We hire out research aircraft to universities and survey teams. They need a folding quadcopter with a 2D lidar and an onboard computer, to test navigation and mapping and to carry a small instrument of their own at the nose. Each unit goes to a new user every week or two. It travels in a van, is unpacked by people who have not seen it before, and gets clumsy landings. One person must fold and unfold it by hand without tools; a key may be used for the propellers. Our counter staff must be able to change a damaged arm, leg or propeller with hand tools and no soldering.

It flies outdoors in dry weather and in halls, at 0 to 40 °C. Our chargers and spare packs are six-cell lithium polymer, 22.2 V. Most customers may only fly aircraft below 4 kg at take-off. Users also want a 12 V supply for their instrument.

| Target | Value |
|---|---|
| Volume | 200 a year |
| Payload at the nose | 0.5 kg, held at 3 g |
| Take-off mass with payload | below 4 kg |
| Hover without payload, on four fifths of the charge | 0.23 h |
| Power in hover without payload | 385 W |
| Full thrust | at least 1.8 times the loaded weight |
| Landing with payload | 3 g without damage |
| Span in flight, over the blade tips | at most 1,050 mm |
| Packed size, propellers off | at most 350 x 420 x 500 mm |
| Level view of the lidar | at least 330° clear |
| Cost to build | at most 3,000 euros |

# The design

**What the aircraft must bear**

1. My first estimate was 2.9 kg without payload. The parts as drawn add up to about 3.25 kg, so I work the loads at that, or 3.75 kg with payload.
   - Hover: 3.25 × 9.81 / 4 = 8 N a rotor, or 9.2 N on average with payload.
   - Full thrust: 20 N a rotor, which at 180 mm from the fold pivot is 3.6 N m on each hinge.
   - Landing at 3 g: 3.75 × 9.81 × 3 = 110 N.
   - Payload at 3 g: 15 N.

**Rotors that fit the span and the power budget**

2. I choose 15 inch propellers. Four discs cover 0.456 m², so the ideal hover power is about 170 W. That leaves the 385 W budget room for losses and about 20 W of electronics. At the same efficiency, 12 inch propellers need a quarter more rotor power and miss the flight time. Neighbouring rotor axes stand 399 mm apart at blade height, which leaves 18 mm between tips; 16 inch blades would overlap. The span is about 945 mm.

3. The motors are bought direct-drive outrunners, 380 rpm/V, or 0.025 N m per ampere. The payload's centre lies 102 mm ahead of the aircraft's, which adds 0.6 N to each front rotor.

| Axis | Needed | Available |
|---|---|---|
| Rotor, hover | 8.1 A × 0.025 = 0.20 N m; about 0.25 at the front with payload | 11.3 A × 0.025 = 0.28 N m lasting (0.25 at the shaft) |
| Rotor, full thrust | 18.4 A × 0.025 = 0.46 N m (0.43 at the shaft) | 19 A × 0.025 = 0.48 N m at the controller's limit |
| Fold, thrust | 3.6 N m | metal stop, about 300 N at 12 mm |
| Fold, holding a level arm | 0.37 N m | about 0.5 N m of friction |
| Lidar head | its own load | bought drive, 0.002 N m |

   Two 4 x 9 x 4 mm ball bearings carry each rotor. The bell pulls on the shaft's head, and a clip under the lower bearing passes the thrust to the base.

**Folding so that flight does not load the latch**

4. The arms fold down. If they swung sideways, each 180 mm arm would be longer than the 148 mm between neighbouring pivots, and its motor housing would meet the next hinge. Arms that unplug would leave loose parts and worn contacts in a hire fleet. Folding down also lets thrust press the heels of the arm socket onto the floor of its bracket. The latch only stops the arm from dropping.

5. The latch is a 3 mm steel pin that slides 4.7 mm in the bracket cheeks. Two springs push it over the tails of the socket, and two fingers draw it back by its knobs. A disc spring presses the socket on a fibre washer with 360 N. At a friction coefficient of 0.25 the washer gives 0.3 N m and the pivot pin's head 0.2, about 0.5 N m in all, so a released arm should stay where it is left. After 0.05 mm of wear it may drop, so the nut must be reset before then.

6. Brackets, sockets and motor housings are milled from 6061. One shape of each serves all four corners, and red anodising marks the front pair.

7. The arm is 16 x 12 mm carbon tube. Strength is no issue: 20 N × 152 mm / 275 mm³ = 11 MPa at the socket. Stiffness decides. I estimate the locked arm's bending frequency at 94 Hz, between rotor speed in hover (64 to 71 Hz) and blade passing (128 to 142 Hz). A 1 mm wall has 61% of the tube's stiffness and would bring the frequency down toward hover speed.

**Legs for people who land badly**

8. Beginners will exceed 3 g, so I size the legs and their root for touchdown at 1.6 m/s on a slippery floor, without help from the foam. I estimate 1,150 N, half on each leg. At the bracket's mouth, 575 N × 91 mm / 166 mm³ gives about 315 MPa in the 16 x 14 mm carbon tube, which bears 600.

9. Each leg puts 575 N × 110 mm = 63 N m into the bottom plate. It is 2.5 mm of 7075, at an estimated 370 MPa against a yield of 500. At 1.5 mm, the thickness of the top plate, the bending stress would be 2.8 times as high.

10. The legs hold the body 250 mm up. Folded, the motor housings stay about 62 mm off the ground. Nylon tees join legs and skids, and foam sleeves take the floor.

**Where the cost aim decides the material**

11. Carbon plates would save mass but cost more. Apart from the propellers, I buy carbon only as stock tube, cut and drilled by its seller. Loaded plates are laser-cut 7075; walls and covers are routed phenolic laminate, at about half the density of aluminium. At 200 a year there are no moulds: the tees are powder-printed PA12, and pins and standoffs are turned.

**A clear view for the lidar, and room for the user**

12. The lidar sits on the top box with its lens centre 345 mm above the ground. The blades reach about 328 mm, so they pass under the beam. Under the body the lidar would look into the legs and the standoffs of the decks. The satellite antenna stands on an 8 mm mast, which hides about 9° at 49 mm from the lidar's axis. Its lead hides some 13° more.

13. The battery is strapped under the body and slides in from the rear between two rows of standoffs. A slotted deck, empty but for leads, hangs 100 mm below the bottom plate for the user's own boards. A second deck, on 50 mm posts below it, carries the computer and the payload plate. There 15 N × 48 mm over about 28 mm³ gives 26 MPa on average in the deck.

**Power and leads through a moving hinge**

14. A 5,000 mAh pack feeds a distribution board through one XT90 pair, which is also the disconnect. Each arm has a 30 A fuse and draws 16 A at most; the total peak is 66 A. The board also gives 5 V, and 12 V for computer and payload. Its fuses and regulators aren't in the model yet.

15. Each speed controller lies in its motor housing, so only two power leads and one signal lead cross the hinge. They pass between the socket's ears, where the pivot pin is waisted to 3 mm, and run in rubber bushes. Every arm ends in plugs.

**Making**

- Laser-cut 7075: centre plates, decks, payload, motor and hub plates.
- Routed phenolic: body and box walls, lid, tray, covers, antenna plate. The mast is phenolic tube.
- Milled 6061: hinge brackets, arm sockets, motor housings, leg brackets, mast foot and head.
- Turned: pins, knobs, plungers, standoffs, posts.
- Printed PA12: tees.
- Wound stainless wire: latch springs.
- Cut foam: skid sleeves and battery pad.
- Circuit board to our own layout: distribution board.
- Bought: carbon tube, motors, propellers, electronics, lidar, plugs, fasteners.

**Assembly and service**

1. Build the legs and screw them and the standoffs to the bottom plate.
2. Build each arm whole on the bench, feed its leads through and fit their plugs. Screw the four brackets down.
3. Fit the distribution board with its rear wall and plug the arms in.
4. Hang the decks and the computer.
5. Stand the walls in their slots and close the body with the top plate, which carries the flight controller.
6. Add the box walls, then the lid with the lidar, then the mast.
7. Fit aerials and battery; the propellers go on last.

A propeller comes off with two screws, and a leg with its skid with one cross bolt. An arm is changed whole, with its hinge bracket and plugs, so it needs no soldering, but the box and top plate must be opened to reach its plugs.

**Check against the brief**

| Target | Verdict |
|---|---|
| Payload 0.5 kg at 3 g | Met with the payload's centre 102 mm ahead of the aircraft's: 26 MPa average in the deck, against a yield of 500 |
| Below 4 kg | Not shown yet: about 3.75 kg leaves 6%, and the board's components come on top; to be weighed |
| 0.23 h hover | 111 Wh × 0.8 / 385 W = 0.23 h, with no reserve; to be tested |
| 385 W | To be tested |
| Thrust 1.8 times weight | 80 / 36.8 = 2.2 by calculation; to be tested |
| Landing at 3 g | At 55 N a leg, 30 MPa of 600 in the tube and about 35 of 500 in the plate; to be tested by drop |
| Span | Met: about 945 mm of 1,050 |
| Packed size | Met: 303 x 366 x 450 mm, within 350 x 420 x 500 |
| Lidar view | Open: about 337° against 330°, but the antenna's lead hangs loose and the lenses' width isn't counted; tie the lead along the mast and measure |
| Cost | Not costed, to be done against 3,000 euros before release; served by stock tube, metal and phenolic sheet, shared hinge parts and no moulds |
| 22.2 V packs, 12 V supply, folding without tools | Packs and folding met, but blades left on must first be turned near level. 12 V at 3 A, 1.25 A of it for the computer, waits for its regulator |
| Arm, leg or propeller changed with hand tools, no soldering | Met, though an arm takes long |
| 200 a year | Met by the choice of processes; no moulds of our own |
| 0 to 40 °C | To be tested, above all the pack in the cold: it gives less there, so it must be warmed or grow |
| Unpacked by new users | Both propeller hands fit every motor, so they must be marked, and unpacking tried |

Weak spots that stay open:
- Rotor speed crosses the arm's 94 Hz at about 5,640 rpm, in bursts near full throttle. A tap test must confirm the figure and set the flight controller's filter; if the arm shakes there, its tube must be stiffened.
- In a 1.6 m/s landing the edge of the leg bracket may bring the bottom plate locally to its yield. A wider bracket must spread the load. Payload mount, tees and latch pins are worked only at 3 g, and must be worked for this landing before release.
- With payload, hover uses most of the front motors' lasting torque. If they overheat at 40 °C, larger ones must go in.
- Changing an arm is slow. The buyer has yet to say how long it may take.
- Folded, the rotor axes stand about 95 mm above the ground, and the blades are 190 mm long. Blades left on must be turned to within 27° of level, with their tips clear of their neighbours'. A label on the arm must say so.

design.py (build123d, millimetres) builds the pieces and their assembly, and ends with product, the parts list, where each made piece names the folder of its shop programs. Its other words: bodies: what moves as one, the first standing still; joins: how the copies of a body hold; joints: a tree, each at 0 in the pose drawn; after: joints that move first; holds_by: the pair that keeps a setting, or hand, or load; flexible: thin and springy; stops: copies that meet at the end of a range; springs: their two ends; cables: drawn only; order: each copy with the way it comes from, and how far; show: about six seconds of the product at work; in_place: wound, tied or threaded where it sits; carries: the load of its use; yearly: how many are made in a year; spec: the ratings, loads, sizes and flows of such a product; aside: pushed off its place meanwhile; drives: what moves each axis; tools: tool points with their payload; balances: it walks, flies, swims or balances. Part 1 of 3:

FILE: design.py
"""Folding carbon research quadcopter with lidar, standing on its skids with the arms folded."""

import functools
import math

from build123d import *


# ---------------------------------------------------------------- stock and threads
SHEET = 1.5
FLOOR_T = 2.5  # the bottom plate roots the legs, and bears 63 N m from each in a landing at 1.6 m/s on a slippery floor
TUBE_D, TUBE_WALL = 16, 1  # in that landing the legs see 320 MPa of the 600 that they bear
ARM_WALL = 2  # on its hinge the locked arm bends at 94 Hz and sways at 105 Hz, between the hovering rotor's 64 to 69 Hz and its blades' 128 to 137 Hz; only bursts near full throttle cross it
TUBE_BORE = 16.05
SMA_D = 6.35  # the 1/4-36 thread of RP-SMA
PITCH = {2.5: 0.45, 3: 0.5, SMA_D: 0.706}
CLEAR = {2.5: 2.7, 3: 3.2}
THREAD_DEPTH = {2.5: 5.5, 3: 7.5}
DRILL_PAST = 1.2  # full diameter of the tap drill under a blind thread
DRILL_POINT = 140
LEAD_IN = 0.4
SLIT, SAW_D = 1, 40  # the slit of the metal clamps, and the saw that leaves its round end

# ---------------------------------------------------------------- body
BODY_W, BODY_CORNER, BODY_GAP = 152, 95, 28  # the corners are cut square to the diagonals
FLOOR_Z = 252.5
BOTTOM_Z = FLOOR_Z - FLOOR_T
TOP_Z = FLOOR_Z + BODY_GAP
ROOF_Z = TOP_Z + SHEET
WALL_AT, WALL_L, WALL_TABS = 71.25, 98, (-24, 24)
TAB_W, TAB_SLOT, TAB_RELIEF = 10, 1.8, 2
WALL_Z = FLOOR_Z + BODY_GAP / 2
WALL_PORTS, PORT_Z = (-6.5, 6.5), WALL_Z + 3  # cable ways in the front and rear walls
ROOF_PORTS, ROOF_PORT = ((-43, 0), (43, 0)), (38, 9)  # lined cable ways into the top box
PORT_D, PORT_LIP, PORT_LINING, PORT_GRIP = 9, 1.5, 1, 0.2  # a grommet in the port grips the lead that leaves the body

# ---------------------------------------------------------------- fold hinge (origin on the pivot, x outward)
ARM_BEARINGS = (-45, 45, 135, 225)
PIVOT_R, PIVOT_Z = 104.5, 264
FOLD, RISE = 79, 3  # degrees below level when folded, above level when locked
ARM_HANGS = (FOLD, FOLD, 73, FOLD)
PIN_D, PIVOT_D, PIN_PLAY = 3, 4, 0.04  # the latch pin, and the pivot's journals
BRACKET_W, BRACKET_BACK, BRACKET_STEP = 24, -40.5, -11
BRACKET_SCREWS = [(x, y) for x in (-36, -16) for y in (-9, 9)]
CHEEK_R, CHEEK_TOP, FORK_W, FORK_R = 5, 13.5, 18, 3.25
CHEEK_BEVEL, FORK_LEAD = 0.4, (1, 0.5)  # the bright edge of the cheeks, and the length and depth of the fork's lead-in
CHEEK_NICK_X, CHEEK_NICK = -3, 0.5  # a vee across the top of both cheeks
WEB_FRONT, WEB_BACK, CHANNEL_W, FLOOR_THREAD = -15, -35, 12, 6.5
WINDOW_AT, WINDOW, WINDOW_R = (-26, -2.25), (12, 12.5), 3.5
WIRE_WAY_Z, WIRE_WAY_D = 1.5, 8.5
GROMMET_D, GROMMET_BORE, GROMMET_L, GROMMET_FLANGE = 8.9, 7.4, 5, (10.5, 0.8)
HINGE_BUSH_L = WEB_FRONT - WEB_BACK + 1  # lines the bracket's cable way from end to end
LATCH_X, LATCH_Z, LATCH_TRAVEL, LATCH_SLOT, LATCH_PLAY = -8.5, 8, 4.7, 3.1, 0.15
SAFETY_Z, SAFETY_D = 7.5, 2  # a safety pin may pass through cheeks and ears
SPRING_Y, SPRING_BORE, SPRING_SEAT = 4.5, 3.3, -33
SPRING_OD, SPRING_WIRE, SPRING_COILS, SPRING_FREE = 3, 0.4, 17, 16  # a pair presses with 3 N, and 10 N drawn back
PLUNGER_D, PLUNGER_L, STEM_D, STEM_L = 3.22, 9, 2, 3
SPRING_FITTED = LATCH_X - PIN_D / 2 - PLUNGER_L - SPRING_SEAT
LATCH_L, LATCH_THREAD, RELIEF_D, RELIEF_L = 24.4, 5.5, 1.8, 1
KNOB_D, KNOB_L, KNOB_CUP_D, KNOB_CUP_L = 9, 9, 5, 3
# The pivot's head runs in one cheek and bears on the socket. Its lock nut and a disc spring draw the socket on a fibre washer at the other cheek,
# so the fork isn't bent and the nut takes up the washer's tolerance. A third of a turn from touch gives 360 N and 0.5 N m; a level arm weighs 0.37 N m
PIVOT_HEAD_D, PIVOT_HEAD_L, PIVOT_SHANK, PIVOT_L, PIVOT_THREAD, PIVOT_RUN_OUT = 5.5, 3.6, 20, 26.5, 3, 0.9
PIVOT_KEY, PIVOT_KEY_L, PIVOT_PILOT_D, PIVOT_PILOT_L = 2.5, 2, 2.55, 2.4  # a hexagon key holds the pin while the nut is set
WAIST_D, WAIST_L, WAIST_RAMP = 3, 7, 1  # between the ears, where the leads bend round the pin
DISC_D, DISC_BORE, DISC_T, DISC_FREE, DISC_FITTED = 8, 3.2, 0.5, 0.7, 0.55

# ---------------------------------------------------------------- arm (origin on the tube's axis over the pivot)
ARM_LIFT = 2.5
SOCKET_D, SOCKET_SHOULDER, SOCKET_SEAT, SOCKET_END = 21, 6, 9, 28
SOCKET_RING_X, SOCKET_RING = 10.5, (0.5, 0.25)  # a fine groove round the barrel: width and depth
EAR_W, EAR_GAP, EAR_ROOT_R = 17.4, 7.5, 3
TAIL_R, TAIL_BEVEL, HEEL_Z = 13.5, 1, -4.5  # the tails swing 0.4 clear of the drawn latch pin, and their bevel clears the fork's corners
WIRE_WAY_END = 4
FRICTION_D, FRICTION_BORE, FRICTION_T, FRICTION_RECESS = 9, 4.3, 1, 9.3  # the washer lies in a recess of the ear on the nut's side
FRICTION_Y = FRICTION_T - FORK_W / 2
LUG_W, LUG_L, LUG_DROP, LUG_SCREW_Z = 9, 8, -16, -13
SOCKET_SAW = (19, -27)  # where the saw's centre stops
LOCATOR_IN, LOCATOR_HOLE, LOCATOR_SEAT, LOCATOR_L, LOCATOR_TIP = 9, 1.5, 2.2, 4, 0.25  # cone points seat in countersinks at both ends of the tube, and clock the motor
LOCATOR_X = SOCKET_SEAT + LOCATOR_IN
LOCATOR_TOP = TUBE_D / 2 - (LOCATOR_SEAT - LOCATOR_TIP) / 2 + LOCATOR_L
STOP_X = SOCKET_SHOULDER * math.cos(math.radians(FOLD)) - (SOCKET_D / 2 - ARM_LIFT) * math.sin(math.radians(FOLD))
ARM_TUBE_L = 138
MOTOR_X = 180

# ---------------------------------------------------------------- motor housing (origin under the motor's axis)
HOUSING_BACK, HOUSING_FRONT, HOUSING_W, HOUSING_WAIST, HOUSING_H = -30.5, 24.5, 34, 31, 14
HOUSING_BAR = 6
FLANGE_X, FLANGE_H, COLLAR_BLEND = -31.5, 21, 1.5  # the rear face, which covers the ends of both plates, and the collar's blend into it
HOUSING_SCREWS = [(x, y) for x in (-27.5, 21.5) for y in (-13.75, 13.75)]
POCKET_BACK, POCKET_FRONT, POCKET_W, POCKET_R = -26, 20, 27, 4.5
COLLAR_D, COLLAR_END, COLLAR_SLIT_L = 20, -49, 14.5
COLLAR_SEAT = SOCKET_SEAT + ARM_TUBE_L - MOTOR_X
COLLAR_LOCATOR = COLLAR_SEAT - LOCATOR_IN  # under the collar
COLLAR_EAR_W, COLLAR_EAR_H, COLLAR_EAR_L, COLLAR_SCREW_Y = 32, 8, 7, 13
COLLAR_SCREWS = [(COLLAR_END + COLLAR_EAR_L / 2, j * COLLAR_SCREW_Y) for j in (-1, 1)]
COLLAR_VENTS, COLLAR_VENT = (-45.5, -38), (7, 2.2)
SIDE_VENT_X, SIDE_VENT_H, SIDE_VENT_SAW, SIDE_VENT_DEEP = (-15, 10), 2.5, 20, 3
LEAD_SLOT_X, LEAD_SLOT = -24, (16, 6)  # the motor's plug passes through it
ESC, ESC_X, ESC_PITCH = (33, 18, 5), 2.5, 4.5  # its own supply and signal leads leave the rear end
ESC_SOCKET, PHASE_Z, PHASE_GRIP, PHASE_BOW = (8, 16, 6.5), 8, 7, 4  # the motor plugs in on top; its bowed leads let the plug swing out with the cover
PHASE_X = ESC[0] / 2 - ESC_SOCKET[0]

# ---------------------------------------------------------------- motor, bought complete and balanced (origin under its base)
MOTOR_D, MOTOR_H, MOTOR_PCD = 41.5, 27.9, 19
BASE_FLOOR, BASE_RIM, BASE_WALL = 5, 7, 1.5
BASE_GROOVES, BASE_GROOVE = (1.5, 3.5, 5.5), (1, 0.6)
BASE_TUBE_D, BASE_STEP_D, BASE_TOP, BASE_BORE = 12, 14, 21, 7.6
BASE_SPOKE, BASE_WINDOW, BASE_NOTCH = 6, (8.5, 18), (7, 2.5)
MOTOR_TURN = 45  # a window and its lead notch face the tube
BEARING_BORE, BEARING_D, BEARING_W, BEARING_RING = 4, 9, 4, 5.6  # 684ZZ
LEAD_SLEEVE, LEAD_BEND, LEAD_Z, LEAD_DROP = (6.4, 2.6), 6.5, 5.4, -2.5  # the flat sleeve takes the three leads through the motor plate
STATOR_D, STATOR_BORE, STATOR_Z, STATOR_H, SLOTS, COIL_END = 35, 12, 10, 9, 12, 2.4
TOOTH_W = 3  # the core is a stack of insulated 0.35 mm sheets of electrical steel
RING_Z, RING_H, RING_BORE, POLES, MAGNET_BORE = 7.6, 14, 38.5, 14, 35.6  # N42SH magnets in a steel ring
BELL_RIM, BELL_SPIGOT, BELL_WALL = RING_Z + RING_H, 1.8, 1.3
BELL_SEAT, BELL_ROOF, BELL_TOP, BELL_BEVEL, BELL_BOSS_D = 22, 24.4, 26.4, 2, 18
BELL_VENTS, BELL_VENT = 12, (3.2, 1.6)
SHAFT_PROUD, SHAFT_END, SHAFT_GROOVE_D = 3, -2, 3.2
SHAFT_HEAD_D, SHAFT_HEAD_L, RECESS_D, RECESS_L = 6, 1.1, 6.5, 1.2  # the shaft's head lies in the bell and takes the thrust
SHAFT_HEAD_Z = MOTOR_H - RECESS_L
SHIM_T, CLIP_T, CLIP_D = 0.3, 0.6, 7
PROP_PCD = 12  # the usual propeller seat: 4 mm pilot, M3 and M2.5 on a 12 mm circle

# ---------------------------------------------------------------- propeller, 15 x 5.5 inch, carbon, bought balanced
HUB_D, HUB_H, HUB_BORE, HUB_PLATE_D, HUB_PLATE_T = 21, 4.5, 4.05, 20, 2
BLADE_LAND = 0.7
PROP_R, TIP_R, BLADE_SECTIONS = 190.5, 9.5, 26
BLADE = [  # radius, leading edge y and z, trailing edge y and z, thickness, camber
    (2, 10.1, 2.2, -10.1, 2.2, 4.2, 0),
    (12, 9.8, 2.3, -9.8, 2.1, 4.1, 0),
    (25, 10.5, 8.5, -12, 0.2, 3.7, 0.3),
    (40, 13.5, 13, -16.5, -2.5, 3.2, 1),
    (60, 14.5, 12.5, -21.5, -2, 2.8, 1.5),
    (90, 15, 9.5, -22, 0, 2.4, 1.5),
    (130, 14, 7, -16, 1.5, 1.9, 1.1),
    (165, 12, 5.8, -9.5, 2.7, 1.5, 0.6),
    (192, 9.5, 5.2, -4.5, 3.6, 1.1, 0.3),
]
PROP_ANGLES = (64, 108, 63.5, 96.5)
PROP_HANDS = (1, -1, 1, -1)  # 1 turns anticlockwise, seen from above in flight

# ---------------------------------------------------------------- landing gear (origin where the leg's axis meets the body)
SKID_Y, SKID_L, LEG_LEAN = 168, 296, 25
SLEEVE_D, SLEEVE_BORE, SLEEVE_L, SLEEVE_X = 30, 15.2, 104, 94
SLEEVE_GROOVES, SLEEVE_PITCH, SLEEVE_GROOVE_D, SLEEVE_GROOVE_DEEP = 6, 14, 6, 1.2
SKID_Z = SLEEVE_D / 2
LEG_SPAN = (BOTTOM_Z - SKID_Z) / math.cos(math.radians(LEG_LEAN))
LEG_Y = SKID_Y - LEG_SPAN * math.sin(math.radians(LEG_LEAN))
LEG_HEAD, LEG_SEAT, LEG_SOCKET_D, LEG_SOCKET_L, LEG_SOCKET_FLATS, LEG_CORE_D = (24, 26), -15, 22, 28, 21, 10
LEG_SCREWS = [(x, y) for x in (-8, 8) for y in (-9, 6)]
LEG_TUBE_L, LEG_BOLT_IN = 235, 15
TEE_D, TEE_L, TEE_H, TEE_BORE, TEE_SLIT = 21, 30, 32, 16.2, 1.5
TEE_LUG_AT, TEE_LUG_D, TEE_LUG_H, TEE_PAD_D, TEE_PAD_H = 13.2, 7, 4.2, 7, 10.8
TEE_SEAT = LEG_SPAN + LEG_SEAT - LEG_TUBE_L
TEE_BOLT_Y = TEE_SEAT + LEG_BOLT_IN
CAP_D, CAP_T, CAP_STEM_D, CAP_STEM = 17, 3.5, 14.5, 8

# ---------------------------------------------------------------- decks
STANDOFF_D, STANDOFF_L = 5.5, 100
STANDOFFS = [(x, y) for y in (-40, 40) for x in (-63, -45, 45, 63)]
POST_D, POST_L = 6, 50
POSTS = [(x, y) for y in (-38, 38) for x in (-54, 54)]
DECK_L, DECK_W, DECK_NOTCH = 188, 94, (29, 41, 36.5)  # notch: half length at its root and mouth, and its root's y
DECK_Z = BOTTOM_Z - STANDOFF_L - SHEET
LOW_DECK_Z = DECK_Z - POST_L - SHEET
SLOT_W = 3
DECK_SLOTS = [(82.5, 3.5, 15), (82.5, 10.5, 15), (49, 3.5, 12), (49, 10.5, 12), (20, 27, 24)]  # x, y and length, in each quarter
DECK_BOLTS = [(80, 34.5), (78, 20)]  # in each quarter
NOSE_ROOT, NOSE_W, NOSE_TIP, NOSE_LOBE, NOSE_LOBE_R = 73, 80, 107, (102, 22), 8.5
NOSE_HOLES = [(102, 25, 4.5), (104, 13, 2.7)]
SPACER_D, SPACER_L, BOARD_T = 5, 5, 1.6
COMPUTER, COMPUTER_X = (108, 84), 9
COMPUTER_HOLES = [(x, y) for y in (-29, 29) for x in (-37, 49)]  # the 86 x 58 pattern of carrier boards
COMPUTER_Z = LOW_DECK_Z - SPACER_L - BOARD_T
COMPUTER_PORTS = [(-35, 15.5, 12, 1), (-17, 14, 14.5, 2), (2, 14, 14.5, 2), (21.5, 15, 7, 1), (48, 17, 14, 2), (60.5, 4.5, 10, 1)]  # x, width, height, mouths
RANGER, RANGER_AT, RANGER_HOLES = (18, 26, 13), (-67, -29), (-6, 6)

# ---------------------------------------------------------------- battery, strapped under the body
BATTERY, BATTERY_R = (145, 48, 43), 3  # six cells, 5000 mAh
PAD, PAD_R = (120, 36, 4), 4
STRAP_X, STRAP_W, STRAP_T = 40, 20, 1.2
BATTERY_Z = BOTTOM_Z - PAD[2]

# ---------------------------------------------------------------- distribution board
PDB_L, PDB_W, PDB_CORNER, PDB_PATTERN = 96, 76, 12, 45
PDB_Z = FLOOR_Z + SPACER_L
PDB_HOLES = [(x * PDB_PATTERN / 2, y * PDB_PATTERN / 2) for y in (-1, 1) for x in (-1, 1)]
PDB_INLET_X, PDB_INLET_PITCH, PDB_INLET_D, PDB_SOCKET = -31, 12, 3.75, (37, 10)  # the battery lead, and the flight controller's supply
OUTLET_X, OUTLET_L, OUTLET_PINS, OUTLET_PEGS = 12, 6, (8, 1.9), (3, 11, 1)  # XT30PW at the long edges: pins so far in and their hole; pegs so far in, apart and their hole
SUPPLY_OUTLETS, SUPPLY_L, SUPPLY_HOLE = ((0, -33), (0, 33)), 5, 1.8  # XT30UPB under the board, for payload and computer
ARM_LOOP = [(22.5, 62, 1, 0), (31.5, 53, 0, -1), (40.5, 44, 1, 0), (47.5, 47, 1, 1)]  # x, y and way of the slack loop from an outlet into its hinge

# ---------------------------------------------------------------- keyed plugs: width, depth, nose, shroud wall, pitch and size of the contacts
XT90, XT30, MR30 = (20.8, 10, 10, 1, 11, 4.5), (10.2, 5.2, 6, 0.65, 5, 2), (13.7, 5.2, 5, 0.65, 3.5, 2)
XT90_L, XT90_GRIP, XT30_L, XT30_GRIP, CUP_L, FINGER_HOLD, PLUG_TIGHT = 20, 9, 11, 9, 2.5, 0.5, 0.04
SIGNAL_PLUG, SIGNAL_KEY, SIGNAL_IN = (4.2, 3.8, 5.7), (0.8, 1.6), 3.5  # JST GH, two poles

# ---------------------------------------------------------------- top box, lidar and mast
BOX_AT, BOX_H, BOX_TABS = 50.75, 37, (-18, 18)
LID_W, LID_R = 109, 6
LID_Z = ROOF_Z + BOX_H
BOX_POST_D, BOX_POST_AT = 5, 45
BOX_POSTS = [(x * BOX_POST_AT, y * BOX_POST_AT) for x, y in ((-1, -1), (-1, 1), (1, 1), (1, -1))]
BOX_NOTCHES = [(0, 0, 14, 4), (-39, 0, 6, 5), (38, 1, 13, 8)]  # x, at the top, width, depth
TRAY, DAMPERS = (74, 54), [(x, y) for y in (-21, 21) for x in (-31, 31)]
DAMPER_D, DAMPER_H, DAMPER_NECK, DAMPER_LIP = 10, 8, 5, (7, 1.2)
TRAY_Z = ROOF_Z + DAMPER_H
CONTROLLER = (53, 39, 16)
OUTPUT_YS, OUTPUT_Z = (-10.5, 10.5, 15, -15), 9  # the sockets of the four motor signals open to the rear
RADIO, RADIO_AT, RECEIVER, RECEIVER_AT = (53, 18, 11), (0, 39), (24, 14, 7), (22, -38)
LIDAR_D, LIDAR_BASE, LIDAR_TOP_D, LIDAR_H, LIDAR_WALL, LIDAR_PCD = 50, 9, 42.5, 38, 1.2, 40
LIDAR_LEAD, LIDAR_LEAD_D = (-19, 0), 7
FOOT_PITCH, FOOT_LOBE_D, FOOT_T, FOOT_SOCKET_D, FOOT_H = 21, 9, 2.5, 10.5, 20
FOOT_SLOT, FOOT_BLEND, FOOT_NECK = 2.5, 1.5, (9.7, 3)  # the screw holes are drawn out toward the mast, and the socket steps in at its mouth
MAST_AT = (BOX_POST_AT - FOOT_PITCH / 2, FOOT_PITCH / 2 - BOX_POST_AT)
MAST_D, MAST_L, MAST_BORE, MAST_IN = 8, 100, 8.05, 17.5
HEAD_D, HEAD_L, HEAD_LUG, HEAD_SCREW, HEAD_SAW = 11, 29, (10.5, 8, 9), (-7.6, 4.5), (-23.3, 7)
HEAD_LUG_R = 3
MAST_Z = LID_Z + SHEET + FOOT_H - MAST_IN
HEAD_Z = MAST_Z + MAST_L - MAST_IN
ANTENNA_PLATE_D, ANTENNA_D, ANTENNA_H = 44, 54, 14
USB_W, USB_T, USB_BEND, USB_LEAN = 11, 1.4, 3, 18
USB_HANG, USB_GRIP, USB_SHELL = (-BODY_W / 2 - 3.5, BOTTOM_Z - 3.5), (14, 7, 28), (12, 4.5, 12)  # USB-A

# ---------------------------------------------------------------- aerials, in the far wall: under the rotors and the lidar's view, and leaning away from plates and leg
AERIAL_XS, AERIAL_HOLE = (-32, 32), 6.5  # radio control and telemetry
SMA_L, SMA_IN, SMA_FLATS, SMA_FLANGE, SMA_NUT, SMA_TAIL = 11, 5, 8, 2, 1.8, (4, 8)  # an RP-SMA bulkhead socket
AERIAL_D, AERIAL_TIP_D, AERIAL_STUB, AERIAL_KNUCKLE_D, AERIAL_DROOP = 9, 7, 16, 10, 45
CONTROL_WHIP, TELEMETRY_WHIP = 86, 110

# ---------------------------------------------------------------- leads, their ties and their flag labels
FLAG_W, FLAG_T = 12, 0.4
BATTERY_LEAD_D, POWER_LEAD_D, SERIAL_LEAD_D, COAX_D = 5.5, 4.5, 2.6, 1.4
TIE_W, TIE_T, TIE_HEAD = 2.5, 1, (4.5, 3.5, 4.5)
LEG_TIE_Z, DECK_TIE_YS, DECK_TIE_PITCH = -38, (-20, 20), 6  # the lidar's lead runs down behind the near leg and crosses the upper deck, 50 under the battery
LEG_LEAD_Y, DECK_LEAD_Z = (LEG_SOCKET_D + SERIAL_LEAD_D) / 2, DECK_Z + SHEET + SERIAL_LEAD_D / 2
PAYLOAD_FLAG = (-80, -43, 158.5, -0.8, -0.45, -0.45)  # its place on the lead, and the lead's way there
LIDAR_FLAG = (-20.5, -81, 259, 0.55, 0.1, -0.8)
SERIAL_FLAG = (83, -6, 225, 0, 0, -1)

UP = (Align.CENTER, Align.CENTER, Align.MIN)
DOWN = (Align.CENTER, Align.CENTER, Align.MAX)
FLIP = Rot(180, 0, 0)
ALONG_X, AGAINST_X, ALONG_Y, AGAINST_Y = Rot(0, 90, 0), Rot(0, -90, 0), Rot(-90, 0, 0), Rot(90, 0, 0)


# ================================================================ shared features
def turned(points):
    """A half section (radius, z), to be revolved about Z."""
    with BuildSketch(Plane.XZ) as section:
        Polygon(*points, align=None)
    return section.sketch


def drilled(d, depth):
    """A hole down from z = 0 that ends in the drill's point."""
    with BuildPart(mode=Mode.PRIVATE) as hole:
        revolve(turned([(0, 0), (d / 2, 0), (d / 2, -depth), (0, -depth - d / 2 / math.tan(math.radians(DRILL_POINT / 2)))]), Axis.Z)
    return hole.part


def tap_hole(d, depth=None):
    """A blind thread down from z = 0, with its tap drill's hole and point."""
    depth, core = depth or THREAD_DEPTH[d], (d - PITCH[d]) / 2
    floor = -depth - DRILL_PAST
    with BuildPart(mode=Mode.PRIVATE) as hole:
        revolve(turned([(0, 0), (d / 2, 0), (d / 2, -depth), (core, -depth), (core, floor), (0, floor - core / math.tan(math.radians(DRILL_POINT / 2)))]), Axis.Z)
    return hole.part


def seat(d, depth):
    """A flat-bottomed bore down from z = 0, with its lead-in."""
    with BuildPart(mode=Mode.PRIVATE) as hole:
        revolve(turned([(0, 0), (d / 2 + LEAD_IN, 0), (d / 2, -LEAD_IN), (d / 2, -depth), (0, -depth)]), Axis.Z)
    return hole.part


def holes(places, d):
    with BuildSketch(mode=Mode.PRIVATE) as cut:
        with Locations(*places):
            Circle(d / 2)
    return cut.sketch


def quarters(x, y):
    return [(i * x, j * y) for j in (-1, 1) for i in (-1, 1)]


def polar(radius, count, start=0):
    return [(radius * math.cos(a := math.radians(start + 360 * k / count)), radius * math.sin(a)) for k in range(count)]


def corner_places(places):
    """Points of the hinge's frame, at all four corners of the body."""
    return [tuple((Rot(0, 0, a) * Pos(PIVOT_R + x, y)).position)[:2] for a in ARM_BEARINGS for x, y in places]


def leg_places():
    return [(side * x, side * (y - LEG_Y)) for side in (1, -1) for x, y in LEG_SCREWS]


def tab_slots(at, tabs):
    """The slots for four walls that stand in a square."""
    with BuildSketch(mode=Mode.PRIVATE) as cut:
        with PolarLocations(at, 4):
            with Locations(*[(0, y) for y in tabs]):
                SlotCenterToCenter(TAB_W + 0.1, TAB_SLOT, rotation=90)
    return cut.sketch


def wall_outline(length, height, tabs):
    """A wall with tabs on both long edges and a relief at each tab's root."""
    with BuildSketch(mode=Mode.PRIVATE) as wall:
        Rectangle(length, height)
        with Locations(*[(x, 0) for x in tabs]):
            Rectangle(TAB_W, height + 2 * SHEET)
        with Locations(*[(x + i * (TAB_W + TAB_RELIEF) / 2, j * height / 2) for x in tabs for i in (-1, 1) for j in (-1, 1)]):
            Circle(TAB_RELIEF / 2, mode=Mode.SUBTRACT)
    return wall.sketch


def centre_outline():
    with BuildSketch(mode=Mode.PRIVATE) as plate:
        Rectangle(BODY_W, BODY_W)
        Rectangle(2 * BODY_CORNER, 2 * BODY_CORNER, rotation=45, mode=Mode.INTERSECT)
        fillet(plate.vertices(), 6)
        add(holes(corner_places(BRACKET_SCREWS), CLEAR[2.5]), mode=Mode.SUBTRACT)
        add(tab_slots(WALL_AT, WALL_TABS), mode=Mode.SUBTRACT)
    return plate.sketch


def housing_outline():
    """The housing from above: a bar at each end and a waist between them."""
    length, middle = HOUSING_FRONT - HOUSING_BACK, (HOUSING_FRONT + HOUSING_BACK) / 2
    with BuildSketch(mode=Mode.PRIVATE) as plan:
        with Locations((middle, 0)):
            RectangleRounded(length, HOUSING_W, 2)
        with Locations(*[(middle, j * (HOUSING_WAIST / 2 + 4)) for j in (-1, 1)]):
            SlotOverall(length - 2 * HOUSING_BAR + 2, 8, mode=Mode.SUBTRACT)
    return plan.sketch


def make_tube(d, length, wall=TUBE_WALL):
    with BuildPart() as tube:
        with BuildSketch():
            Circle(d / 2)
            Circle(d / 2 - wall, mode=Mode.SUBTRACT)
        extrude(amount=length)
    return tube.part


def make_pillar(d, length, thread):
    with BuildPart() as pillar:
        Cylinder(d / 2, length, align=UP)
        chamfer(pillar.edges().filter_by(GeomType.CIRCLE), 0.3)
        with Locations(Pos(0, 0, length), Rot(180, 0, 0)):
            add(tap_hole(thread), mode=Mode.SUBTRACT)
    return pillar.part


# ================================================================ body
def make_bottom_plate():
    with BuildPart() as plate:
        with BuildSketch():
            add(centre_outline())
            add(holes(STANDOFFS + leg_places(), CLEAR[3]), mode=Mode.SUBTRACT)
            add(holes(PDB_HOLES, CLEAR[2.5]), mode=Mode.SUBTRACT)
            with Locations(*SUPPLY_OUTLETS):  # for the 12 V plugs and the straps
                RectangleRounded(XT30[0] + 3, XT30[1] + 3, 3, mode=Mode.SUBTRACT)
            with Locations(*quarters(STRAP_X, (BATTERY[1] + SLOT_W) / 2)):
                SlotOverall(STRAP_W + 4, SLOT_W, mode=Mode.SUBTRACT)
        extrude(amount=FLOOR_T)
    return plate.part


def make_top_plate():
    with BuildPart() as plate:
        with BuildSketch():
            add(centre_outline())
            add(tab_slots(BOX_AT, BOX_TABS), mode=Mode.SUBTRACT)
            add(holes(BOX_POSTS, CLEAR[2.5]), mode=Mode.SUBTRACT)
            add(holes(DAMPERS, DAMPER_NECK), mode=Mode.SUBTRACT)
            add(holes(quarters(66, 25), CLEAR[2.5]), mode=Mode.SUBTRACT)
            with Locations(*ROOF_PORTS):
                SlotOverall(*ROOF_PORT, rotation=90, mode=Mode.SUBTRACT)
        extrude(amount=SHEET)
    return plate.part


def make_side_wall():
    with BuildPart() as wall:
        extrude(wall_outline(WALL_L, BODY_GAP, WALL_TABS), amount=SHEET)
    return wall.part


def make_aerial_wall():
    with BuildPart() as wall:
        with BuildSketch():
            add(wall_outline(WALL_L, BODY_GAP, WALL_TABS))
            add(holes([(x, PORT_Z - WALL_Z) for x in AERIAL_XS], AERIAL_HOLE), mode=Mode.SUBTRACT)
        extrude(amount=SHEET)
    return wall.part


def make_end_wall():
    with BuildPart() as wall:
        with BuildSketch():
            add(wall_outline(WALL_L, BODY_GAP, WALL_TABS))
            add(holes([(x, PORT_Z - WALL_Z) for x in WALL_PORTS], PORT_D), mode=Mode.SUBTRACT)
        extrude(amount=SHEET)
    return wall.part


def make_port_grommet(lead_d):
    with BuildPart() as grommet:
        Cylinder(PORT_D / 2 + PORT_LIP, SHEET + 2 * PORT_LIP)
        fillet(grommet.edges().filter_by(GeomType.CIRCLE), 0.6)
        with BuildSketch():
            Circle(PORT_D)
            Circle(PORT_D / 2, mode=Mode.SUBTRACT)
        extrude(amount=SHEET / 2, both=True, mode=Mode.SUBTRACT)
        Hole((lead_d - PORT_GRIP) / 2)
    return grommet.part


def make_roof_grommet():
    with BuildPart() as grommet:
        with BuildSketch(Plane.XY.offset(SHEET / 2), Plane.XY.offset(-SHEET / 2 - PORT_LINING)):
            SlotOverall(*(size + 2 * PORT_LIP for size in ROOF_PORT), rotation=90)
        extrude(amount=PORT_LINING)
        with BuildSketch():
            SlotOverall(*ROOF_PORT, rotation=90)
        extrude(amount=SHEET / 2, both=True)
        with BuildSketch():
            SlotOverall(*(size - 2 * PORT_LINING for size in ROOF_PORT), rotation=90)
        extrude(amount=SHEET + PORT_LINING, both=True, mode=Mode.SUBTRACT)
    return grommet.part


def make_distribution_board():
    (pins_in, pin_hole), (pegs_in, pegs_apart, peg_hole), pitch = OUTLET_PINS, OUTLET_PEGS, XT30[4]
    with BuildPart() as board:
        with BuildSketch() as plan:
            Rectangle(PDB_L, PDB_W)
            chamfer(plan.vertices(), PDB_CORNER)
            add(holes(PDB_HOLES, CLEAR[2.5]), mode=Mode.SUBTRACT)
            for j in (-1, 1):
                add(holes([(PDB_INLET_X, j * PDB_INLET_PITCH / 2)], PDB_INLET_D), mode=Mode.SUBTRACT)
                add(holes(quarters(OUTLET_X + j * pitch / 2, PDB_W / 2 - pins_in), pin_hole), mode=Mode.SUBTRACT)
                add(holes(quarters(OUTLET_X + j * pegs_apart / 2, PDB_W / 2 - pegs_in), peg_hole), mode=Mode.SUBTRACT)
                add(holes([(x + j * pitch / 2, y) for x, y in SUPPLY_OUTLETS], SUPPLY_HOLE), mode=Mode.SUBTRACT)
        extrude(amount=BOARD_T)
    return board.part


# ================================================================ fold hinge
def fork_mouth():
    """The lead-in between the cheeks' ends, from above."""
    (length, depth), half = FORK_LEAD, FORK_W / 2
    return [(CHEEK_R - length, -half), (CHEEK_R + length, -half - 2 * depth), (CHEEK_R + length, half + 2 * depth), (CHEEK_R - length, half)]


def make_hinge_bracket():
    low, high = FLOOR_Z - PIVOT_Z, TOP_Z - PIVOT_Z
    with BuildPart() as bracket:
        with BuildSketch(Plane.XZ) as side:
            Polygon((BRACKET_BACK, low), (-9, low), (-3, -CHEEK_R), (0, -CHEEK_R), (CHEEK_R, 0), (CHEEK_R, CHEEK_TOP), (BRACKET_STEP + 3, CHEEK_TOP), (BRACKET_STEP, high), (BRACKET_BACK, high), align=None)
            fillet(side.vertices().group_by(Axis.X)[-1].sort_by(Axis.Y)[-1], 2)
            fillet([v for v in side.vertices() if abs(v.X + 3) < 0.01 or abs(v.X - BRACKET_STEP - 3) < 0.01], 5.5)
            Circle(CHEEK_R)
            with Locations(WINDOW_AT):
                RectangleRounded(*WINDOW, WINDOW_R, mode=Mode.SUBTRACT)
            with Locations((LATCH_X - LATCH_TRAVEL / 2, LATCH_Z)):
                SlotCenterToCenter(LATCH_TRAVEL - (LATCH_SLOT - PIN_D), LATCH_SLOT, mode=Mode.SUBTRACT)
            Circle(PIVOT_D / 2, mode=Mode.SUBTRACT)
            add(holes([(0, SAFETY_Z)], SAFETY_D), mode=Mode.SUBTRACT)
        extrude(amount=BRACKET_W / 2, both=True)
        chamfer([edge for face in bracket.faces().filter_by(Plane.XZ) for edge in face.outer_wire().edges()], CHEEK_BEVEL)
        with Locations(Pos(0, BRACKET_W / 2, 0) * ALONG_Y):
            add(seat(PIVOT_HEAD_D, BRACKET_W / 2), mode=Mode.SUBTRACT)
        with BuildSketch(Plane.XZ):
            with Locations((CHEEK_NICK_X, CHEEK_TOP)):
                RegularPolygon(CHEEK_NICK, 4)
        extrude(amount=BRACKET_W, both=True, mode=Mode.SUBTRACT)
        with BuildSketch(Plane.XY.offset(HEEL_Z)):  # the fork; thrust presses the socket's heels on its floor
            with Locations((WEB_FRONT + 15, 0)):
                RectangleRounded(30, FORK_W, FORK_R)
        extrude(amount=30, mode=Mode.SUBTRACT)
        with BuildSketch():  # the folded socket leans on the floor's front
            with Locations((STOP_X + 15, 0)):
                RectangleRounded(30, FORK_W, FORK_R)
            with Locations((WEB_BACK - 15, 0)):
                RectangleRounded(30, CHANNEL_W, FORK_R)
            Polygon(*fork_mouth(), align=None)
        extrude(amount=30, both=True, mode=Mode.SUBTRACT)
        with BuildSketch(Plane.YZ.offset(WEB_FRONT)):
            add(holes([(0, WIRE_WAY_Z)], WIRE_WAY_D))
        extrude(amount=WEB_BACK - WEB_FRONT - 3, mode=Mode.SUBTRACT)
        with BuildSketch(Plane.YZ.offset(SPRING_SEAT)):
            add(holes([(j * SPRING_Y, LATCH_Z) for j in (-1, 1)], SPRING_BORE))
        extrude(amount=WEB_FRONT - SPRING_SEAT + 1, mode=Mode.SUBTRACT)
        with Locations(*upright(BRACKET_SCREWS, high)):
            add(tap_hole(2.5), mode=Mode.SUBTRACT)
        with Locations(*hanging(BRACKET_SCREWS, low)):
            add(tap_hole(2.5, FLOOR_THREAD), mode=Mode.SUBTRACT)
    return bracket.part


def locked_place(x, z):
    """A point of the bracket, as the locked socket sees it."""
    return tuple((Pos(0, 0, -ARM_LIFT) * Rot(0, RISE, 0) * Pos(x, 0, z)).position)


def make_arm_socket():
    notch, side = PIN_D / 2 + LATCH_PLAY, EAR_W / 2
    with BuildPart() as socket:
        with BuildSketch(Plane.YZ.offset(SOCKET_SHOULDER)):
            Circle(SOCKET_D / 2)
            Rectangle(EAR_W, SOCKET_D, mode=Mode.INTERSECT)
        extrude(amount=-TAIL_R - SOCKET_SHOULDER - 1)
        with BuildSketch():
            with Locations((SOCKET_SHOULDER - 15, 0)):
                RectangleRounded(30, EAR_GAP, EAR_ROOT_R)
        extrude(amount=SOCKET_D, both=True, mode=Mode.SUBTRACT)
        with BuildSketch(Plane.XZ):  # each tail has a heel for the stop and a ledge for the latch pin
            with BuildSketch(mode=Mode.PRIVATE) as tail:
                Circle(TAIL_R)
                Polygon((0, HEEL_Z), (0, LATCH_Z - notch), (-15, LATCH_Z - notch), (-15, HEEL_Z), align=None, mode=Mode.INTERSECT)
                Polygon((8, HEEL_Z), (8, 15), (LATCH_X + notch, 15), (LATCH_X + notch, HEEL_Z), align=None)
                fillet([v for v in tail.vertices() if abs(v.X - LATCH_X - notch) < 0.01 and 0 < v.Y < LATCH_Z], notch)
                fillet([v for v in tail.vertices() if abs(math.hypot(v.X, v.Y) - TAIL_R) < 0.01], 0.4)
                Circle(PIVOT_D / 2, mode=Mode.SUBTRACT)
                add(holes([(0, SAFETY_Z)], SAFETY_D), mode=Mode.SUBTRACT)
            add(Pos(0, -ARM_LIFT) * Rot(0, 0, -RISE) * tail.sketch)
        extrude(amount=SOCKET_D, both=True, mode=Mode.INTERSECT)
        with BuildSketch(Plane.XY.offset(-ARM_LIFT)):
            Polygon((TAIL_R - TAIL_BEVEL - 1, side + 1), (TAIL_R + 1, side - TAIL_BEVEL - 1), (TAIL_R + 1, side + 1), align=None)
            mirror(about=Plane.XZ)
        revolve(axis=Axis((0, 0, -ARM_LIFT), (0, 1, 0)), mode=Mode.SUBTRACT)
        with BuildSketch(Plane.YZ.offset(SOCKET_SHOULDER)):
            Circle(SOCKET_D / 2)
        extrude(amount=SOCKET_END - SOCKET_SHOULDER)
        with BuildSketch():
            with Locations((SOCKET_RING_X, SOCKET_D / 2)):
                Rectangle(SOCKET_RING[0], 2 * SOCKET_RING[1])
        revolve(axis=Axis.X, mode=Mode.SUBTRACT)
        with BuildSketch(Plane.YZ.offset(SOCKET_END)) as lug:
            Circle(SOCKET_D / 2)
            Rectangle(LUG_W, -LUG_DROP, align=(Align.CENTER, Align.MAX))
            fillet(lug.vertices().filter_by_position(Axis.Y, -SOCKET_D / 2, -1), 2.1)
        extrude(amount=-LUG_L)
        with Locations(Pos(SOCKET_END, 0, 0) * Rot(0, 90, 0)):
            add(seat(TUBE_BORE, SOCKET_END - SOCKET_SEAT), mode=Mode.SUBTRACT)
            add(drilled(WIRE_WAY_D, SOCKET_END - WIRE_WAY_END), mode=Mode.SUBTRACT)
        with BuildSketch(Plane.XZ):
            with Locations((SOCKET_SAW[0] + 20, SOCKET_SAW[1])):
                SlotCenterToCenter(40, SAW_D)
        extrude(amount=SLIT / 2, both=True, mode=Mode.SUBTRACT)
        with BuildSketch(Plane.XZ):
            add(holes([(SOCKET_END - LUG_L / 2, LUG_SCREW_Z), (LOCATOR_X, 0)], 2.5))
        extrude(amount=SOCKET_D, both=True, mode=Mode.SUBTRACT)
        with BuildSketch(Plane.XZ):
            add(holes([(SOCKET_END - LUG_L / 2, LUG_SCREW_Z)], CLEAR[2.5]))
        extrude(amount=SOCKET_D, mode=Mode.SUBTRACT)
        with Locations(Pos(0, FRICTION_Y, -ARM_LIFT) * AGAINST_Y):
            Cylinder(FRICTION_RECESS / 2, FRICTION_T, align=UP, mode=Mode.SUBTRACT)
    return socket.part


def make_pivot_pin():
    """The origin lies under the head, where it bears on the socket's ear."""
    r, head, thread = (PIVOT_D - PIN_PLAY) / 2, (PIVOT_HEAD_D - PIN_PLAY) / 2, PIVOT_THREAD / 2
    low, high = (-EAR_W - WAIST_L) / 2, (WAIST_L - EAR_W) / 2
    with BuildPart() as pin:
        revolve(turned([(0, -PIVOT_L), (thread - 0.4, -PIVOT_L), (thread, 0.4 - PIVOT_L), (thread, -PIVOT_SHANK), (r - 0.3, -PIVOT_SHANK), (r, 0.3 - PIVOT_SHANK),
                        (r, low), (WAIST_D / 2, low + WAIST_RAMP), (WAIST_D / 2, high - WAIST_RAMP), (r, high), (r, 0),
                        (head, 0), (head, PIVOT_HEAD_L - 0.3), (head - 0.3, PIVOT_HEAD_L), (0, PIVOT_HEAD_L)]), Axis.Z)
        with Locations((0, 0, PIVOT_HEAD_L)):
            add(drilled(PIVOT_PILOT_D, PIVOT_PILOT_L), mode=Mode.SUBTRACT)
        with BuildSketch(Plane.XY.offset(PIVOT_HEAD_L)):
            RegularPolygon(PIVOT_KEY / 2, 6, major_radius=False)
        extrude(amount=-PIVOT_KEY_L, mode=Mode.SUBTRACT)
    return pin.part


def make_disc_spring():
    with BuildPart() as spring:
        revolve(turned([(DISC_D / 2, 0), (DISC_D / 2, DISC_T), (DISC_BORE / 2, DISC_FREE), (DISC_BORE / 2, DISC_FREE - DISC_T)]), Axis.Z)
    return spring.part


def make_latch_pin():
    r, shoulder, end = PIN_D / 2, LATCH_L / 2, LATCH_L / 2 + LATCH_THREAD
    half = [(r, shoulder), (RELIEF_D / 2, shoulder), (RELIEF_D / 2, shoulder + RELIEF_L), (1.25, shoulder + RELIEF_L), (1.25, end - 0.35), (0.9, end), (0, end)]
    with BuildPart() as pin:
        revolve(turned([(x, -z) for x, z in half[::-1]] + half), Axis.Z)
    return pin.part


def make_latch_knob():
    with BuildPart() as knob:
        Cylinder(KNOB_D / 2, KNOB_L, align=UP)
        chamfer(knob.edges().filter_by(GeomType.CIRCLE), 0.5)
        with Locations((0, 0, KNOB_L)):
            CounterBoreHole(1.25, KNOB_CUP_D / 2, KNOB_CUP_L)
    return knob.part


def make_latch_plunger():
    r = PLUNGER_D / 2
    with BuildPart() as plunger:
        revolve(turned([(0, -PLUNGER_L), (r - 0.2, -PLUNGER_L), (r, 0.2 - PLUNGER_L), (r, 0), (STEM_D / 2, 0), (STEM_D / 2, STEM_L - 0.3), (STEM_D / 2 - 0.3, STEM_L), (0, STEM_L)]), Axis.Z)
    return plunger.part


def make_latch_spring():
    with BuildPart() as spring:
        Cylinder(SPRING_OD / 2, SPRING_FITTED, align=UP)
        Hole(SPRING_OD / 2 - SPRING_WIRE)
    return spring.part


def make_grommet(length=GROMMET_L):
    with BuildPart() as grommet:
        Cylinder(GROMMET_FLANGE[0] / 2, GROMMET_FLANGE[1], align=UP)
        Cylinder(GROMMET_D / 2, length, align=DOWN)
        Hole(GROMMET_BORE / 2)
    return grommet.part


# ================================================================ arm
def locator_seats():
    """Place along the tube and outward direction of each countersink: two in the socket, one in the motor housing."""
    return [(LOCATOR_IN, (0, -1)), (LOCATOR_IN, (0, 1)), (ARM_TUBE_L - LOCATOR_IN, (1, 0))]


def make_arm_tube():
    with BuildPart() as tube:
        add(make_tube(TUBE_D, ARM_TUBE_L, ARM_WALL))
        with Locations(*[Plane((x * TUBE_D / 2, y * TUBE_D / 2, z), z_dir=(x, y, 0)) for z, (x, y) in locator_seats()]):
            CounterSinkHole(LOCATOR_HOLE / 2, LOCATOR_SEAT / 2, 2 * ARM_WALL, 90)
    return tube.part


def make_motor_housing():
    with BuildPart() as housing:
        with BuildSketch(Plane.YZ.offset(COLLAR_END)) as collar:
            Circle(COLLAR_D / 2)
            Rectangle(COLLAR_EAR_W, COLLAR_EAR_H)
            fillet(collar.vertices().filter_by_position(Axis.X, -COLLAR_D / 2, COLLAR_D / 2), 2.1)
        extrude(amount=FLANGE_X - COLLAR_END)
        with BuildSketch(Plane.YZ.offset(FLANGE_X)):
            Rectangle(2 * HOUSING_W, 2 * FLANGE_H)
        extrude(amount=HOUSING_BACK - FLANGE_X)
        fillet(housing.faces().filter_by(Plane.YZ).sort_by(Axis.X)[1].inner_wires()[0].edges(), COLLAR_BLEND)
        Box(-4 * COLLAR_END, HOUSING_W, FLANGE_H, mode=Mode.INTERSECT)
        with BuildSketch():  # the neck between the clamp's ears and the rear face
            with Locations(*[((COLLAR_END + COLLAR_EAR_L + FLANGE_X) / 2, j * (COLLAR_D / 2 + 7.05)) for j in (-1, 1)]):
                RectangleRounded(FLANGE_X - COLLAR_END - COLLAR_EAR_L, 14, 3.2)
        extrude(amount=COLLAR_D, both=True, mode=Mode.SUBTRACT)
        with BuildSketch():
            add(housing_outline())
            with Locations((HOUSING_BACK, 0)):  # square behind, where it meets the rear face
                Rectangle(HOUSING_BAR / 2, HOUSING_W, align=(Align.MIN, Align.CENTER))
            with Locations(((POCKET_BACK + POCKET_FRONT) / 2, 0)):
                RectangleRounded(POCKET_FRONT - POCKET_BACK, POCKET_W, POCKET_R, mode=Mode.SUBTRACT)
        extrude(amount=HOUSING_H / 2, both=True)
        with Locations(Pos(COLLAR_END, 0, 0) * Rot(0, -90, 0)):
            add(seat(TUBE_BORE, COLLAR_SEAT - COLLAR_END), mode=Mode.SUBTRACT)
            Cylinder(WIRE_WAY_D / 2, POCKET_BACK - COLLAR_END + 1, align=DOWN, mode=Mode.SUBTRACT)
        with Locations((COLLAR_END, 0, 0)):
            Box(2 * COLLAR_SLIT_L, HOUSING_W, SLIT, mode=Mode.SUBTRACT)
        with BuildSketch():
            with Locations(*[(sum(SIDE_VENT_X) / 2, j * (HOUSING_WAIST / 2 - SIDE_VENT_DEEP + SIDE_VENT_SAW / 2)) for j in (-1, 1)]):
                SlotCenterToCenter(SIDE_VENT_X[1] - SIDE_VENT_X[0], SIDE_VENT_SAW)
        extrude(amount=SIDE_VENT_H / 2, both=True, mode=Mode.SUBTRACT)
        with BuildSketch():
            with Locations(*[(x, 0) for x in COLLAR_VENTS]):
                SlotOverall(*COLLAR_VENT, rotation=90)
        extrude(amount=COLLAR_D, mode=Mode.SUBTRACT)
        extrude(holes(HOUSING_SCREWS + COLLAR_SCREWS, 2.5), amount=COLLAR_D, both=True, mode=Mode.SUBTRACT)
        extrude(holes(COLLAR_SCREWS, CLEAR[2.5]), amount=-COLLAR_D, mode=Mode.SUBTRACT)
        extrude(holes([(COLLAR_LOCATOR, 0)], 2.5), amount=-COLLAR_D, mode=Mode.SUBTRACT)
    return housing.part


def make_housing_cover():
    with BuildPart() as cover:
        with BuildSketch():
            add(housing_outline())
            with Locations((HOUSING_BACK, 0)):  # room for the rear face
                Rectangle(0.4, HOUSING_W, mode=Mode.SUBTRACT)
            add(holes(HOUSING_SCREWS, CLEAR[2.5]), mode=Mode.SUBTRACT)
        extrude(amount=SHEET)
    return cover.part


def make_motor_plate():
    with BuildPart() as plate:
        add(make_housing_cover())
        with BuildSketch():
            Circle(5)
            add(holes(polar(MOTOR_PCD / 2, 4, MOTOR_TURN), CLEAR[3]))  # the motor's face: four M3 on 19 mm
            with Locations((LEAD_SLOT_X, 0)):
                SlotOverall(*LEAD_SLOT, rotation=90)
        extrude(amount=SHEET, mode=Mode.SUBTRACT)
    return plate.part


def make_speed_controller():
    with BuildPart() as esc:
        Box(*ESC, align=UP)
        fillet(esc.edges().filter_by(Axis.X), 2)
        with Locations((PHASE_X + ESC_SOCKET[0] / 2, 0, ESC[2] / 2)):
            Box(*ESC_SOCKET[:2], ESC_SOCKET[2] + ESC[2] / 2, align=UP)
        with BuildSketch(Plane(Pos(PHASE_X, 0, PHASE_Z) * ALONG_X)):
            add(xt_nose(MR30))
        extrude(amount=MR30[2], mode=Mode.SUBTRACT)
    return esc.part


# ================================================================ motor
def base_windows():
    with BuildSketch(mode=Mode.PRIVATE) as windows:
        Circle(BASE_WINDOW[1])
        Circle(BASE_WINDOW[0], mode=Mode.SUBTRACT)
        for turn in (MOTOR_TURN, -MOTOR_TURN):
            Rectangle(MOTOR_D, BASE_SPOKE, rotation=turn, mode=Mode.SUBTRACT)
        fillet(windows.vertices(), 2.2)
    return windows.sketch

def make_motor_base():
    r, tube = MOTOR_D / 2, BASE_TUBE_D / 2
    with BuildPart() as base:
        revolve(turned([(BASE_BORE / 2, 0), (r, 0), (r, BASE_RIM), (r - BASE_WALL, BASE_RIM), (r - BASE_WALL, BASE_FLOOR), (BASE_STEP_D / 2, BASE_FLOOR), (BASE_STEP_D / 2, STATOR_Z),
                        (tube, STATOR_Z), (tube, BASE_TOP - LEAD_IN), (tube - LEAD_IN, BASE_TOP), (BASE_BORE / 2, BASE_TOP)]), Axis.Z)
        with BuildSketch(Plane.XZ):
            with Locations(*[(r, z) for z in BASE_GROOVES]):
                Rectangle(2 * BASE_GROOVE[1], BASE_GROOVE[0])
        revolve(axis=Axis.Z, mode=Mode.SUBTRACT)
        with Locations(Pos(0, 0, BASE_TOP), Rot(180, 0, 0)):
            add(seat(BEARING_D, BEARING_W), mode=Mode.SUBTRACT)
        extrude(base_windows(), amount=BASE_RIM, mode=Mode.SUBTRACT)
        extrude(holes(polar(MOTOR_PCD / 2, 4, MOTOR_TURN), 3), amount=BASE_RIM, mode=Mode.SUBTRACT)
        with Locations((-r, 0, BASE_NOTCH[1])):  # the way out for the phase leads
            Box(8, BASE_NOTCH[0], BASE_RIM, align=UP, mode=Mode.SUBTRACT)
    return base.part


def make_motor_bell():
    r, spigot = MOTOR_D / 2, RING_BORE / 2
    low, inner = BELL_RIM - BELL_SPIGOT, RING_BORE / 2 - BELL_WALL
    with BuildPart() as bell:
        revolve(turned([(BEARING_BORE / 2, BELL_SEAT), (BELL_BOSS_D / 2, BELL_SEAT), (BELL_BOSS_D / 2, BELL_ROOF), (inner, BELL_ROOF), (inner, low), (spigot - LEAD_IN, low), (spigot, low + LEAD_IN), (spigot, BELL_RIM), (r, BELL_RIM),
                        (r, BELL_TOP - BELL_BEVEL / 2), (r - BELL_BEVEL, BELL_TOP), (BELL_BOSS_D / 2, BELL_TOP), (BELL_BOSS_D / 2, MOTOR_H), (BEARING_BORE / 2, MOTOR_H)]), Axis.Z)
        with Locations((0, 0, MOTOR_H)):
            Cylinder(RECESS_D / 2, RECESS_L, align=DOWN, mode=Mode.SUBTRACT)
        with BuildSketch(Plane.XY.offset(low)):
            with PolarLocations(r - 1, BELL_VENTS):
                Rectangle(6, BELL_VENT[0])
        extrude(amount=BELL_SPIGOT + BELL_VENT[1], mode=Mode.SUBTRACT)
        extrude(holes(polar(PROP_PCD / 2, 4), 3), amount=MOTOR_H, mode=Mode.SUBTRACT)
        extrude(holes(polar(PROP_PCD / 2, 4, 45), 2.5), amount=MOTOR_H, mode=Mode.SUBTRACT)
    return bell.part


def make_motor_shaft():
    with BuildPart() as shaft:
        with Locations((0, 0, SHAFT_END)):
            Cylinder(BEARING_BORE / 2, MOTOR_H + SHAFT_PROUD - SHAFT_END, align=UP)
        chamfer(shaft.edges().filter_by(GeomType.CIRCLE), 0.3)
        with Locations((0, 0, SHAFT_HEAD_Z)):
            Cylinder(SHAFT_HEAD_D / 2, SHAFT_HEAD_L, align=UP)
        with BuildSketch(Plane.XZ):  # the clip's groove
            with Locations((SHAFT_GROOVE_D / 2, -SHIM_T)):
                Rectangle(1, CLIP_T, align=(Align.MIN, Align.MAX))
        revolve(axis=Axis.Z, mode=Mode.SUBTRACT)
    return shaft.part


def make_motor_sleeve():
    with BuildPart() as sleeve:
        with BuildSketch(Plane.XZ):
            with BuildLine():
                bend = CenterArc((LEAD_SLOT_X + LEAD_BEND, LEAD_Z - LEAD_BEND), LEAD_BEND, 90, 90)
                Line(bend @ 1, (LEAD_SLOT_X, LEAD_DROP))
            trace(line_width=LEAD_SLEEVE[1])
        extrude(amount=LEAD_SLEEVE[0] / 2, both=True)
    return sleeve.part


@functools.cache
def make_stator_core():
    with BuildPart() as core:
        with BuildSketch(Plane.XY.offset(STATOR_Z)):
            Circle(STATOR_D / 2)
            Circle(STATOR_D / 2 - 1, mode=Mode.SUBTRACT)
            with PolarLocations(STATOR_D / 2, SLOTS, 180 / SLOTS):
                Rectangle(4, 2, mode=Mode.SUBTRACT)
            with PolarLocations(12.5, SLOTS):
                Rectangle(9, TOOTH_W)
            Circle(9)
            Circle(STATOR_BORE / 2, mode=Mode.SUBTRACT)
        extrude(amount=STATOR_H)
    return core.part


def make_stator_winding():
    low = STATOR_Z - COIL_END
    with BuildPart() as winding:
        with BuildSketch(Plane.XY.offset(low)):
            with PolarLocations(0, SLOTS):
                Polygon((9.5, -2.1), (15.8, -3.7), (15.8, 3.7), (9.5, 2.1), align=None)
        extrude(amount=STATOR_H + 2 * COIL_END)
        with BuildSketch(Plane.XY.offset(low)):  # the links between the coils
            Circle(11.5)
            Circle(10, mode=Mode.SUBTRACT)
        extrude(amount=1)
        with Locations((-15, 0, low)):  # the ends of the three leads
            Box(5, 6, 3.8, align=DOWN)
        add(make_stator_core(), mode=Mode.SUBTRACT)
    return winding.part


def make_magnet_ring():
    with BuildPart() as ring:
        with BuildSketch(Plane.XY.offset(STATOR_Z - 0.5)):
            Circle(RING_BORE / 2)
            Circle(MAGNET_BORE / 2, mode=Mode.SUBTRACT)
            with PolarLocations(RING_BORE / 2, POLES):
                Rectangle(6, 1.8, mode=Mode.SUBTRACT)
        extrude(amount=STATOR_H + 1)
        with BuildSketch(Plane.XY.offset(RING_Z)):
            Circle(MOTOR_D / 2)
            Circle(RING_BORE / 2, mode=Mode.SUBTRACT)
        extrude(amount=RING_H)
    return ring.part


def blade_rows():
    """Rows at even steps, on curves that pass through the given ones and never overshoot them."""
    rates = [[(v - u) / (b[0] - a[0]) for u, v in zip(a, b)] for a, b in zip(BLADE, BLADE[1:])]
    slopes = [rates[0], *([2 * p * q / (p + q) if p * q > 0 else 0 for p, q in zip(a, b)] for a, b in zip(rates, rates[1:])), rates[-1]]
    rows = []
    for i in range(BLADE_SECTIONS):
        x = BLADE[0][0] + (BLADE[-1][0] - BLADE[0][0]) * i / (BLADE_SECTIONS - 1)
        k = max(n for n, row in enumerate(BLADE[:-1]) if row[0] <= x)
        h = BLADE[k + 1][0] - BLADE[k][0]
        t = (x - BLADE[k][0]) / h
        rows.append([(1 + 2 * t) * (1 - t) ** 2 * a + t * (1 - t) ** 2 * h * p + t * t * (3 - 2 * t) * b + t * t * (t - 1) * h * q for a, b, p, q in zip(BLADE[k], BLADE[k + 1], slopes[k], slopes[k + 1])])
    return rows


def blade_line(row, hand, side):
    """The upper (1), middle (0) or lower (-1) line of the aerofoil, from the leading to the trailing edge."""
    x, lead_y, lead_z, trail_y, trail_z, thick, camber = row
    stations = ((0, 0, 0), (0.1, 0.62, 0.42), (0.36, 1, 1), (0.68, 0.66, 0.76), (1, 0, 0))  # share of chord, thickness and camber
    points = [Vector(x, hand * (lead_y + (trail_y - lead_y) * s), lead_z + (trail_z - lead_z) * s + camber * c + side * (BLADE_LAND + (thick - BLADE_LAND) * t) / 2) for s, t, c in stations]
    return Edge.make_spline(points, parameters=[s for s, _, _ in stations])


def blade_section(row, hand):
    top, under = blade_line(row, hand, 1), blade_line(row, hand, -1)
    return Wire([top, Edge.make_line(top @ 1, under @ 1), under, Edge.make_line(under @ 0, top @ 0)])


@functools.cache
def make_blade(hand):
    with BuildPart(mode=Mode.PRIVATE) as blade:
        add(Solid.make_loft([blade_section(row, hand) for row in blade_rows()]))
        with BuildSketch():
            with Locations((PROP_R - TIP_R, hand * (BLADE[-1][1] + BLADE[-1][3]) / 2)):  # the round tip
                Rectangle(2 * TIP_R, 3 * TIP_R, align=(Align.MIN, Align.CENTER))
                Circle(TIP_R, mode=Mode.SUBTRACT)
            Circle(HUB_D / 2 - 1)  # the root ends inside the hub
        extrude(amount=20, both=True, mode=Mode.SUBTRACT)
    return blade.part


@functools.cache
def make_propeller(hand):
    with BuildPart() as propeller:
        Cylinder(HUB_D / 2, HUB_H, align=UP)
        with PolarLocations(0, 2):
            add(make_blade(hand))
        extrude(holes(polar(PROP_PCD / 2, 2), CLEAR[3]), amount=HUB_H, mode=Mode.SUBTRACT)
        extrude(holes([(0, 0)], HUB_BORE), amount=HUB_H, mode=Mode.SUBTRACT)
    return propeller.part


def make_propeller_ccw():
    return make_propeller(1)


def make_propeller_cw():
    return make_propeller(-1)


def make_hub_plate():
    with BuildPart() as plate:
        with BuildSketch():
            Circle(HUB_PLATE_D / 2)
            Circle(BEARING_BORE / 2, mode=Mode.SUBTRACT)
            add(holes(polar(PROP_PCD / 2, 2), CLEAR[3]), mode=Mode.SUBTRACT)
        extrude(amount=HUB_PLATE_T)
    return plate.part


# ================================================================ landing gear
def make_leg_bracket():
    face = Rot(LEG_LEAN, 0, 0)  # lies against the bottom plate
    with BuildPart() as bracket:
        with BuildSketch(Plane.XY.offset(LEG_SEAT)):
            RectangleRounded(*LEG_HEAD, 3)
        extrude(amount=-2 * LEG_SEAT)
        split(bisect_by=Plane(face), keep=Keep.BOTTOM)
        with BuildSketch(Plane.XY.offset(LEG_SEAT)):
            Circle(LEG_SOCKET_D / 2)
            Rectangle(LEG_SOCKET_FLATS, LEG_SOCKET_D, mode=Mode.INTERSECT)
        extrude(amount=-LEG_SOCKET_L)
        with Locations(Pos(0, 0, LEG_SEAT - LEG_SOCKET_L) * Rot(180, 0, 0)):
            add(seat(TUBE_BORE, LEG_SOCKET_L), mode=Mode.SUBTRACT)
        Hole(LEG_CORE_D / 2)
        with Locations(Pos(0, 0, LEG_SEAT - LEG_BOLT_IN) * Rot(0, 90, 0)):
            Hole(CLEAR[2.5] / 2)
        with Locations(*[face * Pos(x, y) for x, y in LEG_SCREWS]):
            add(tap_hole(3), mode=Mode.SUBTRACT)
    return bracket.part
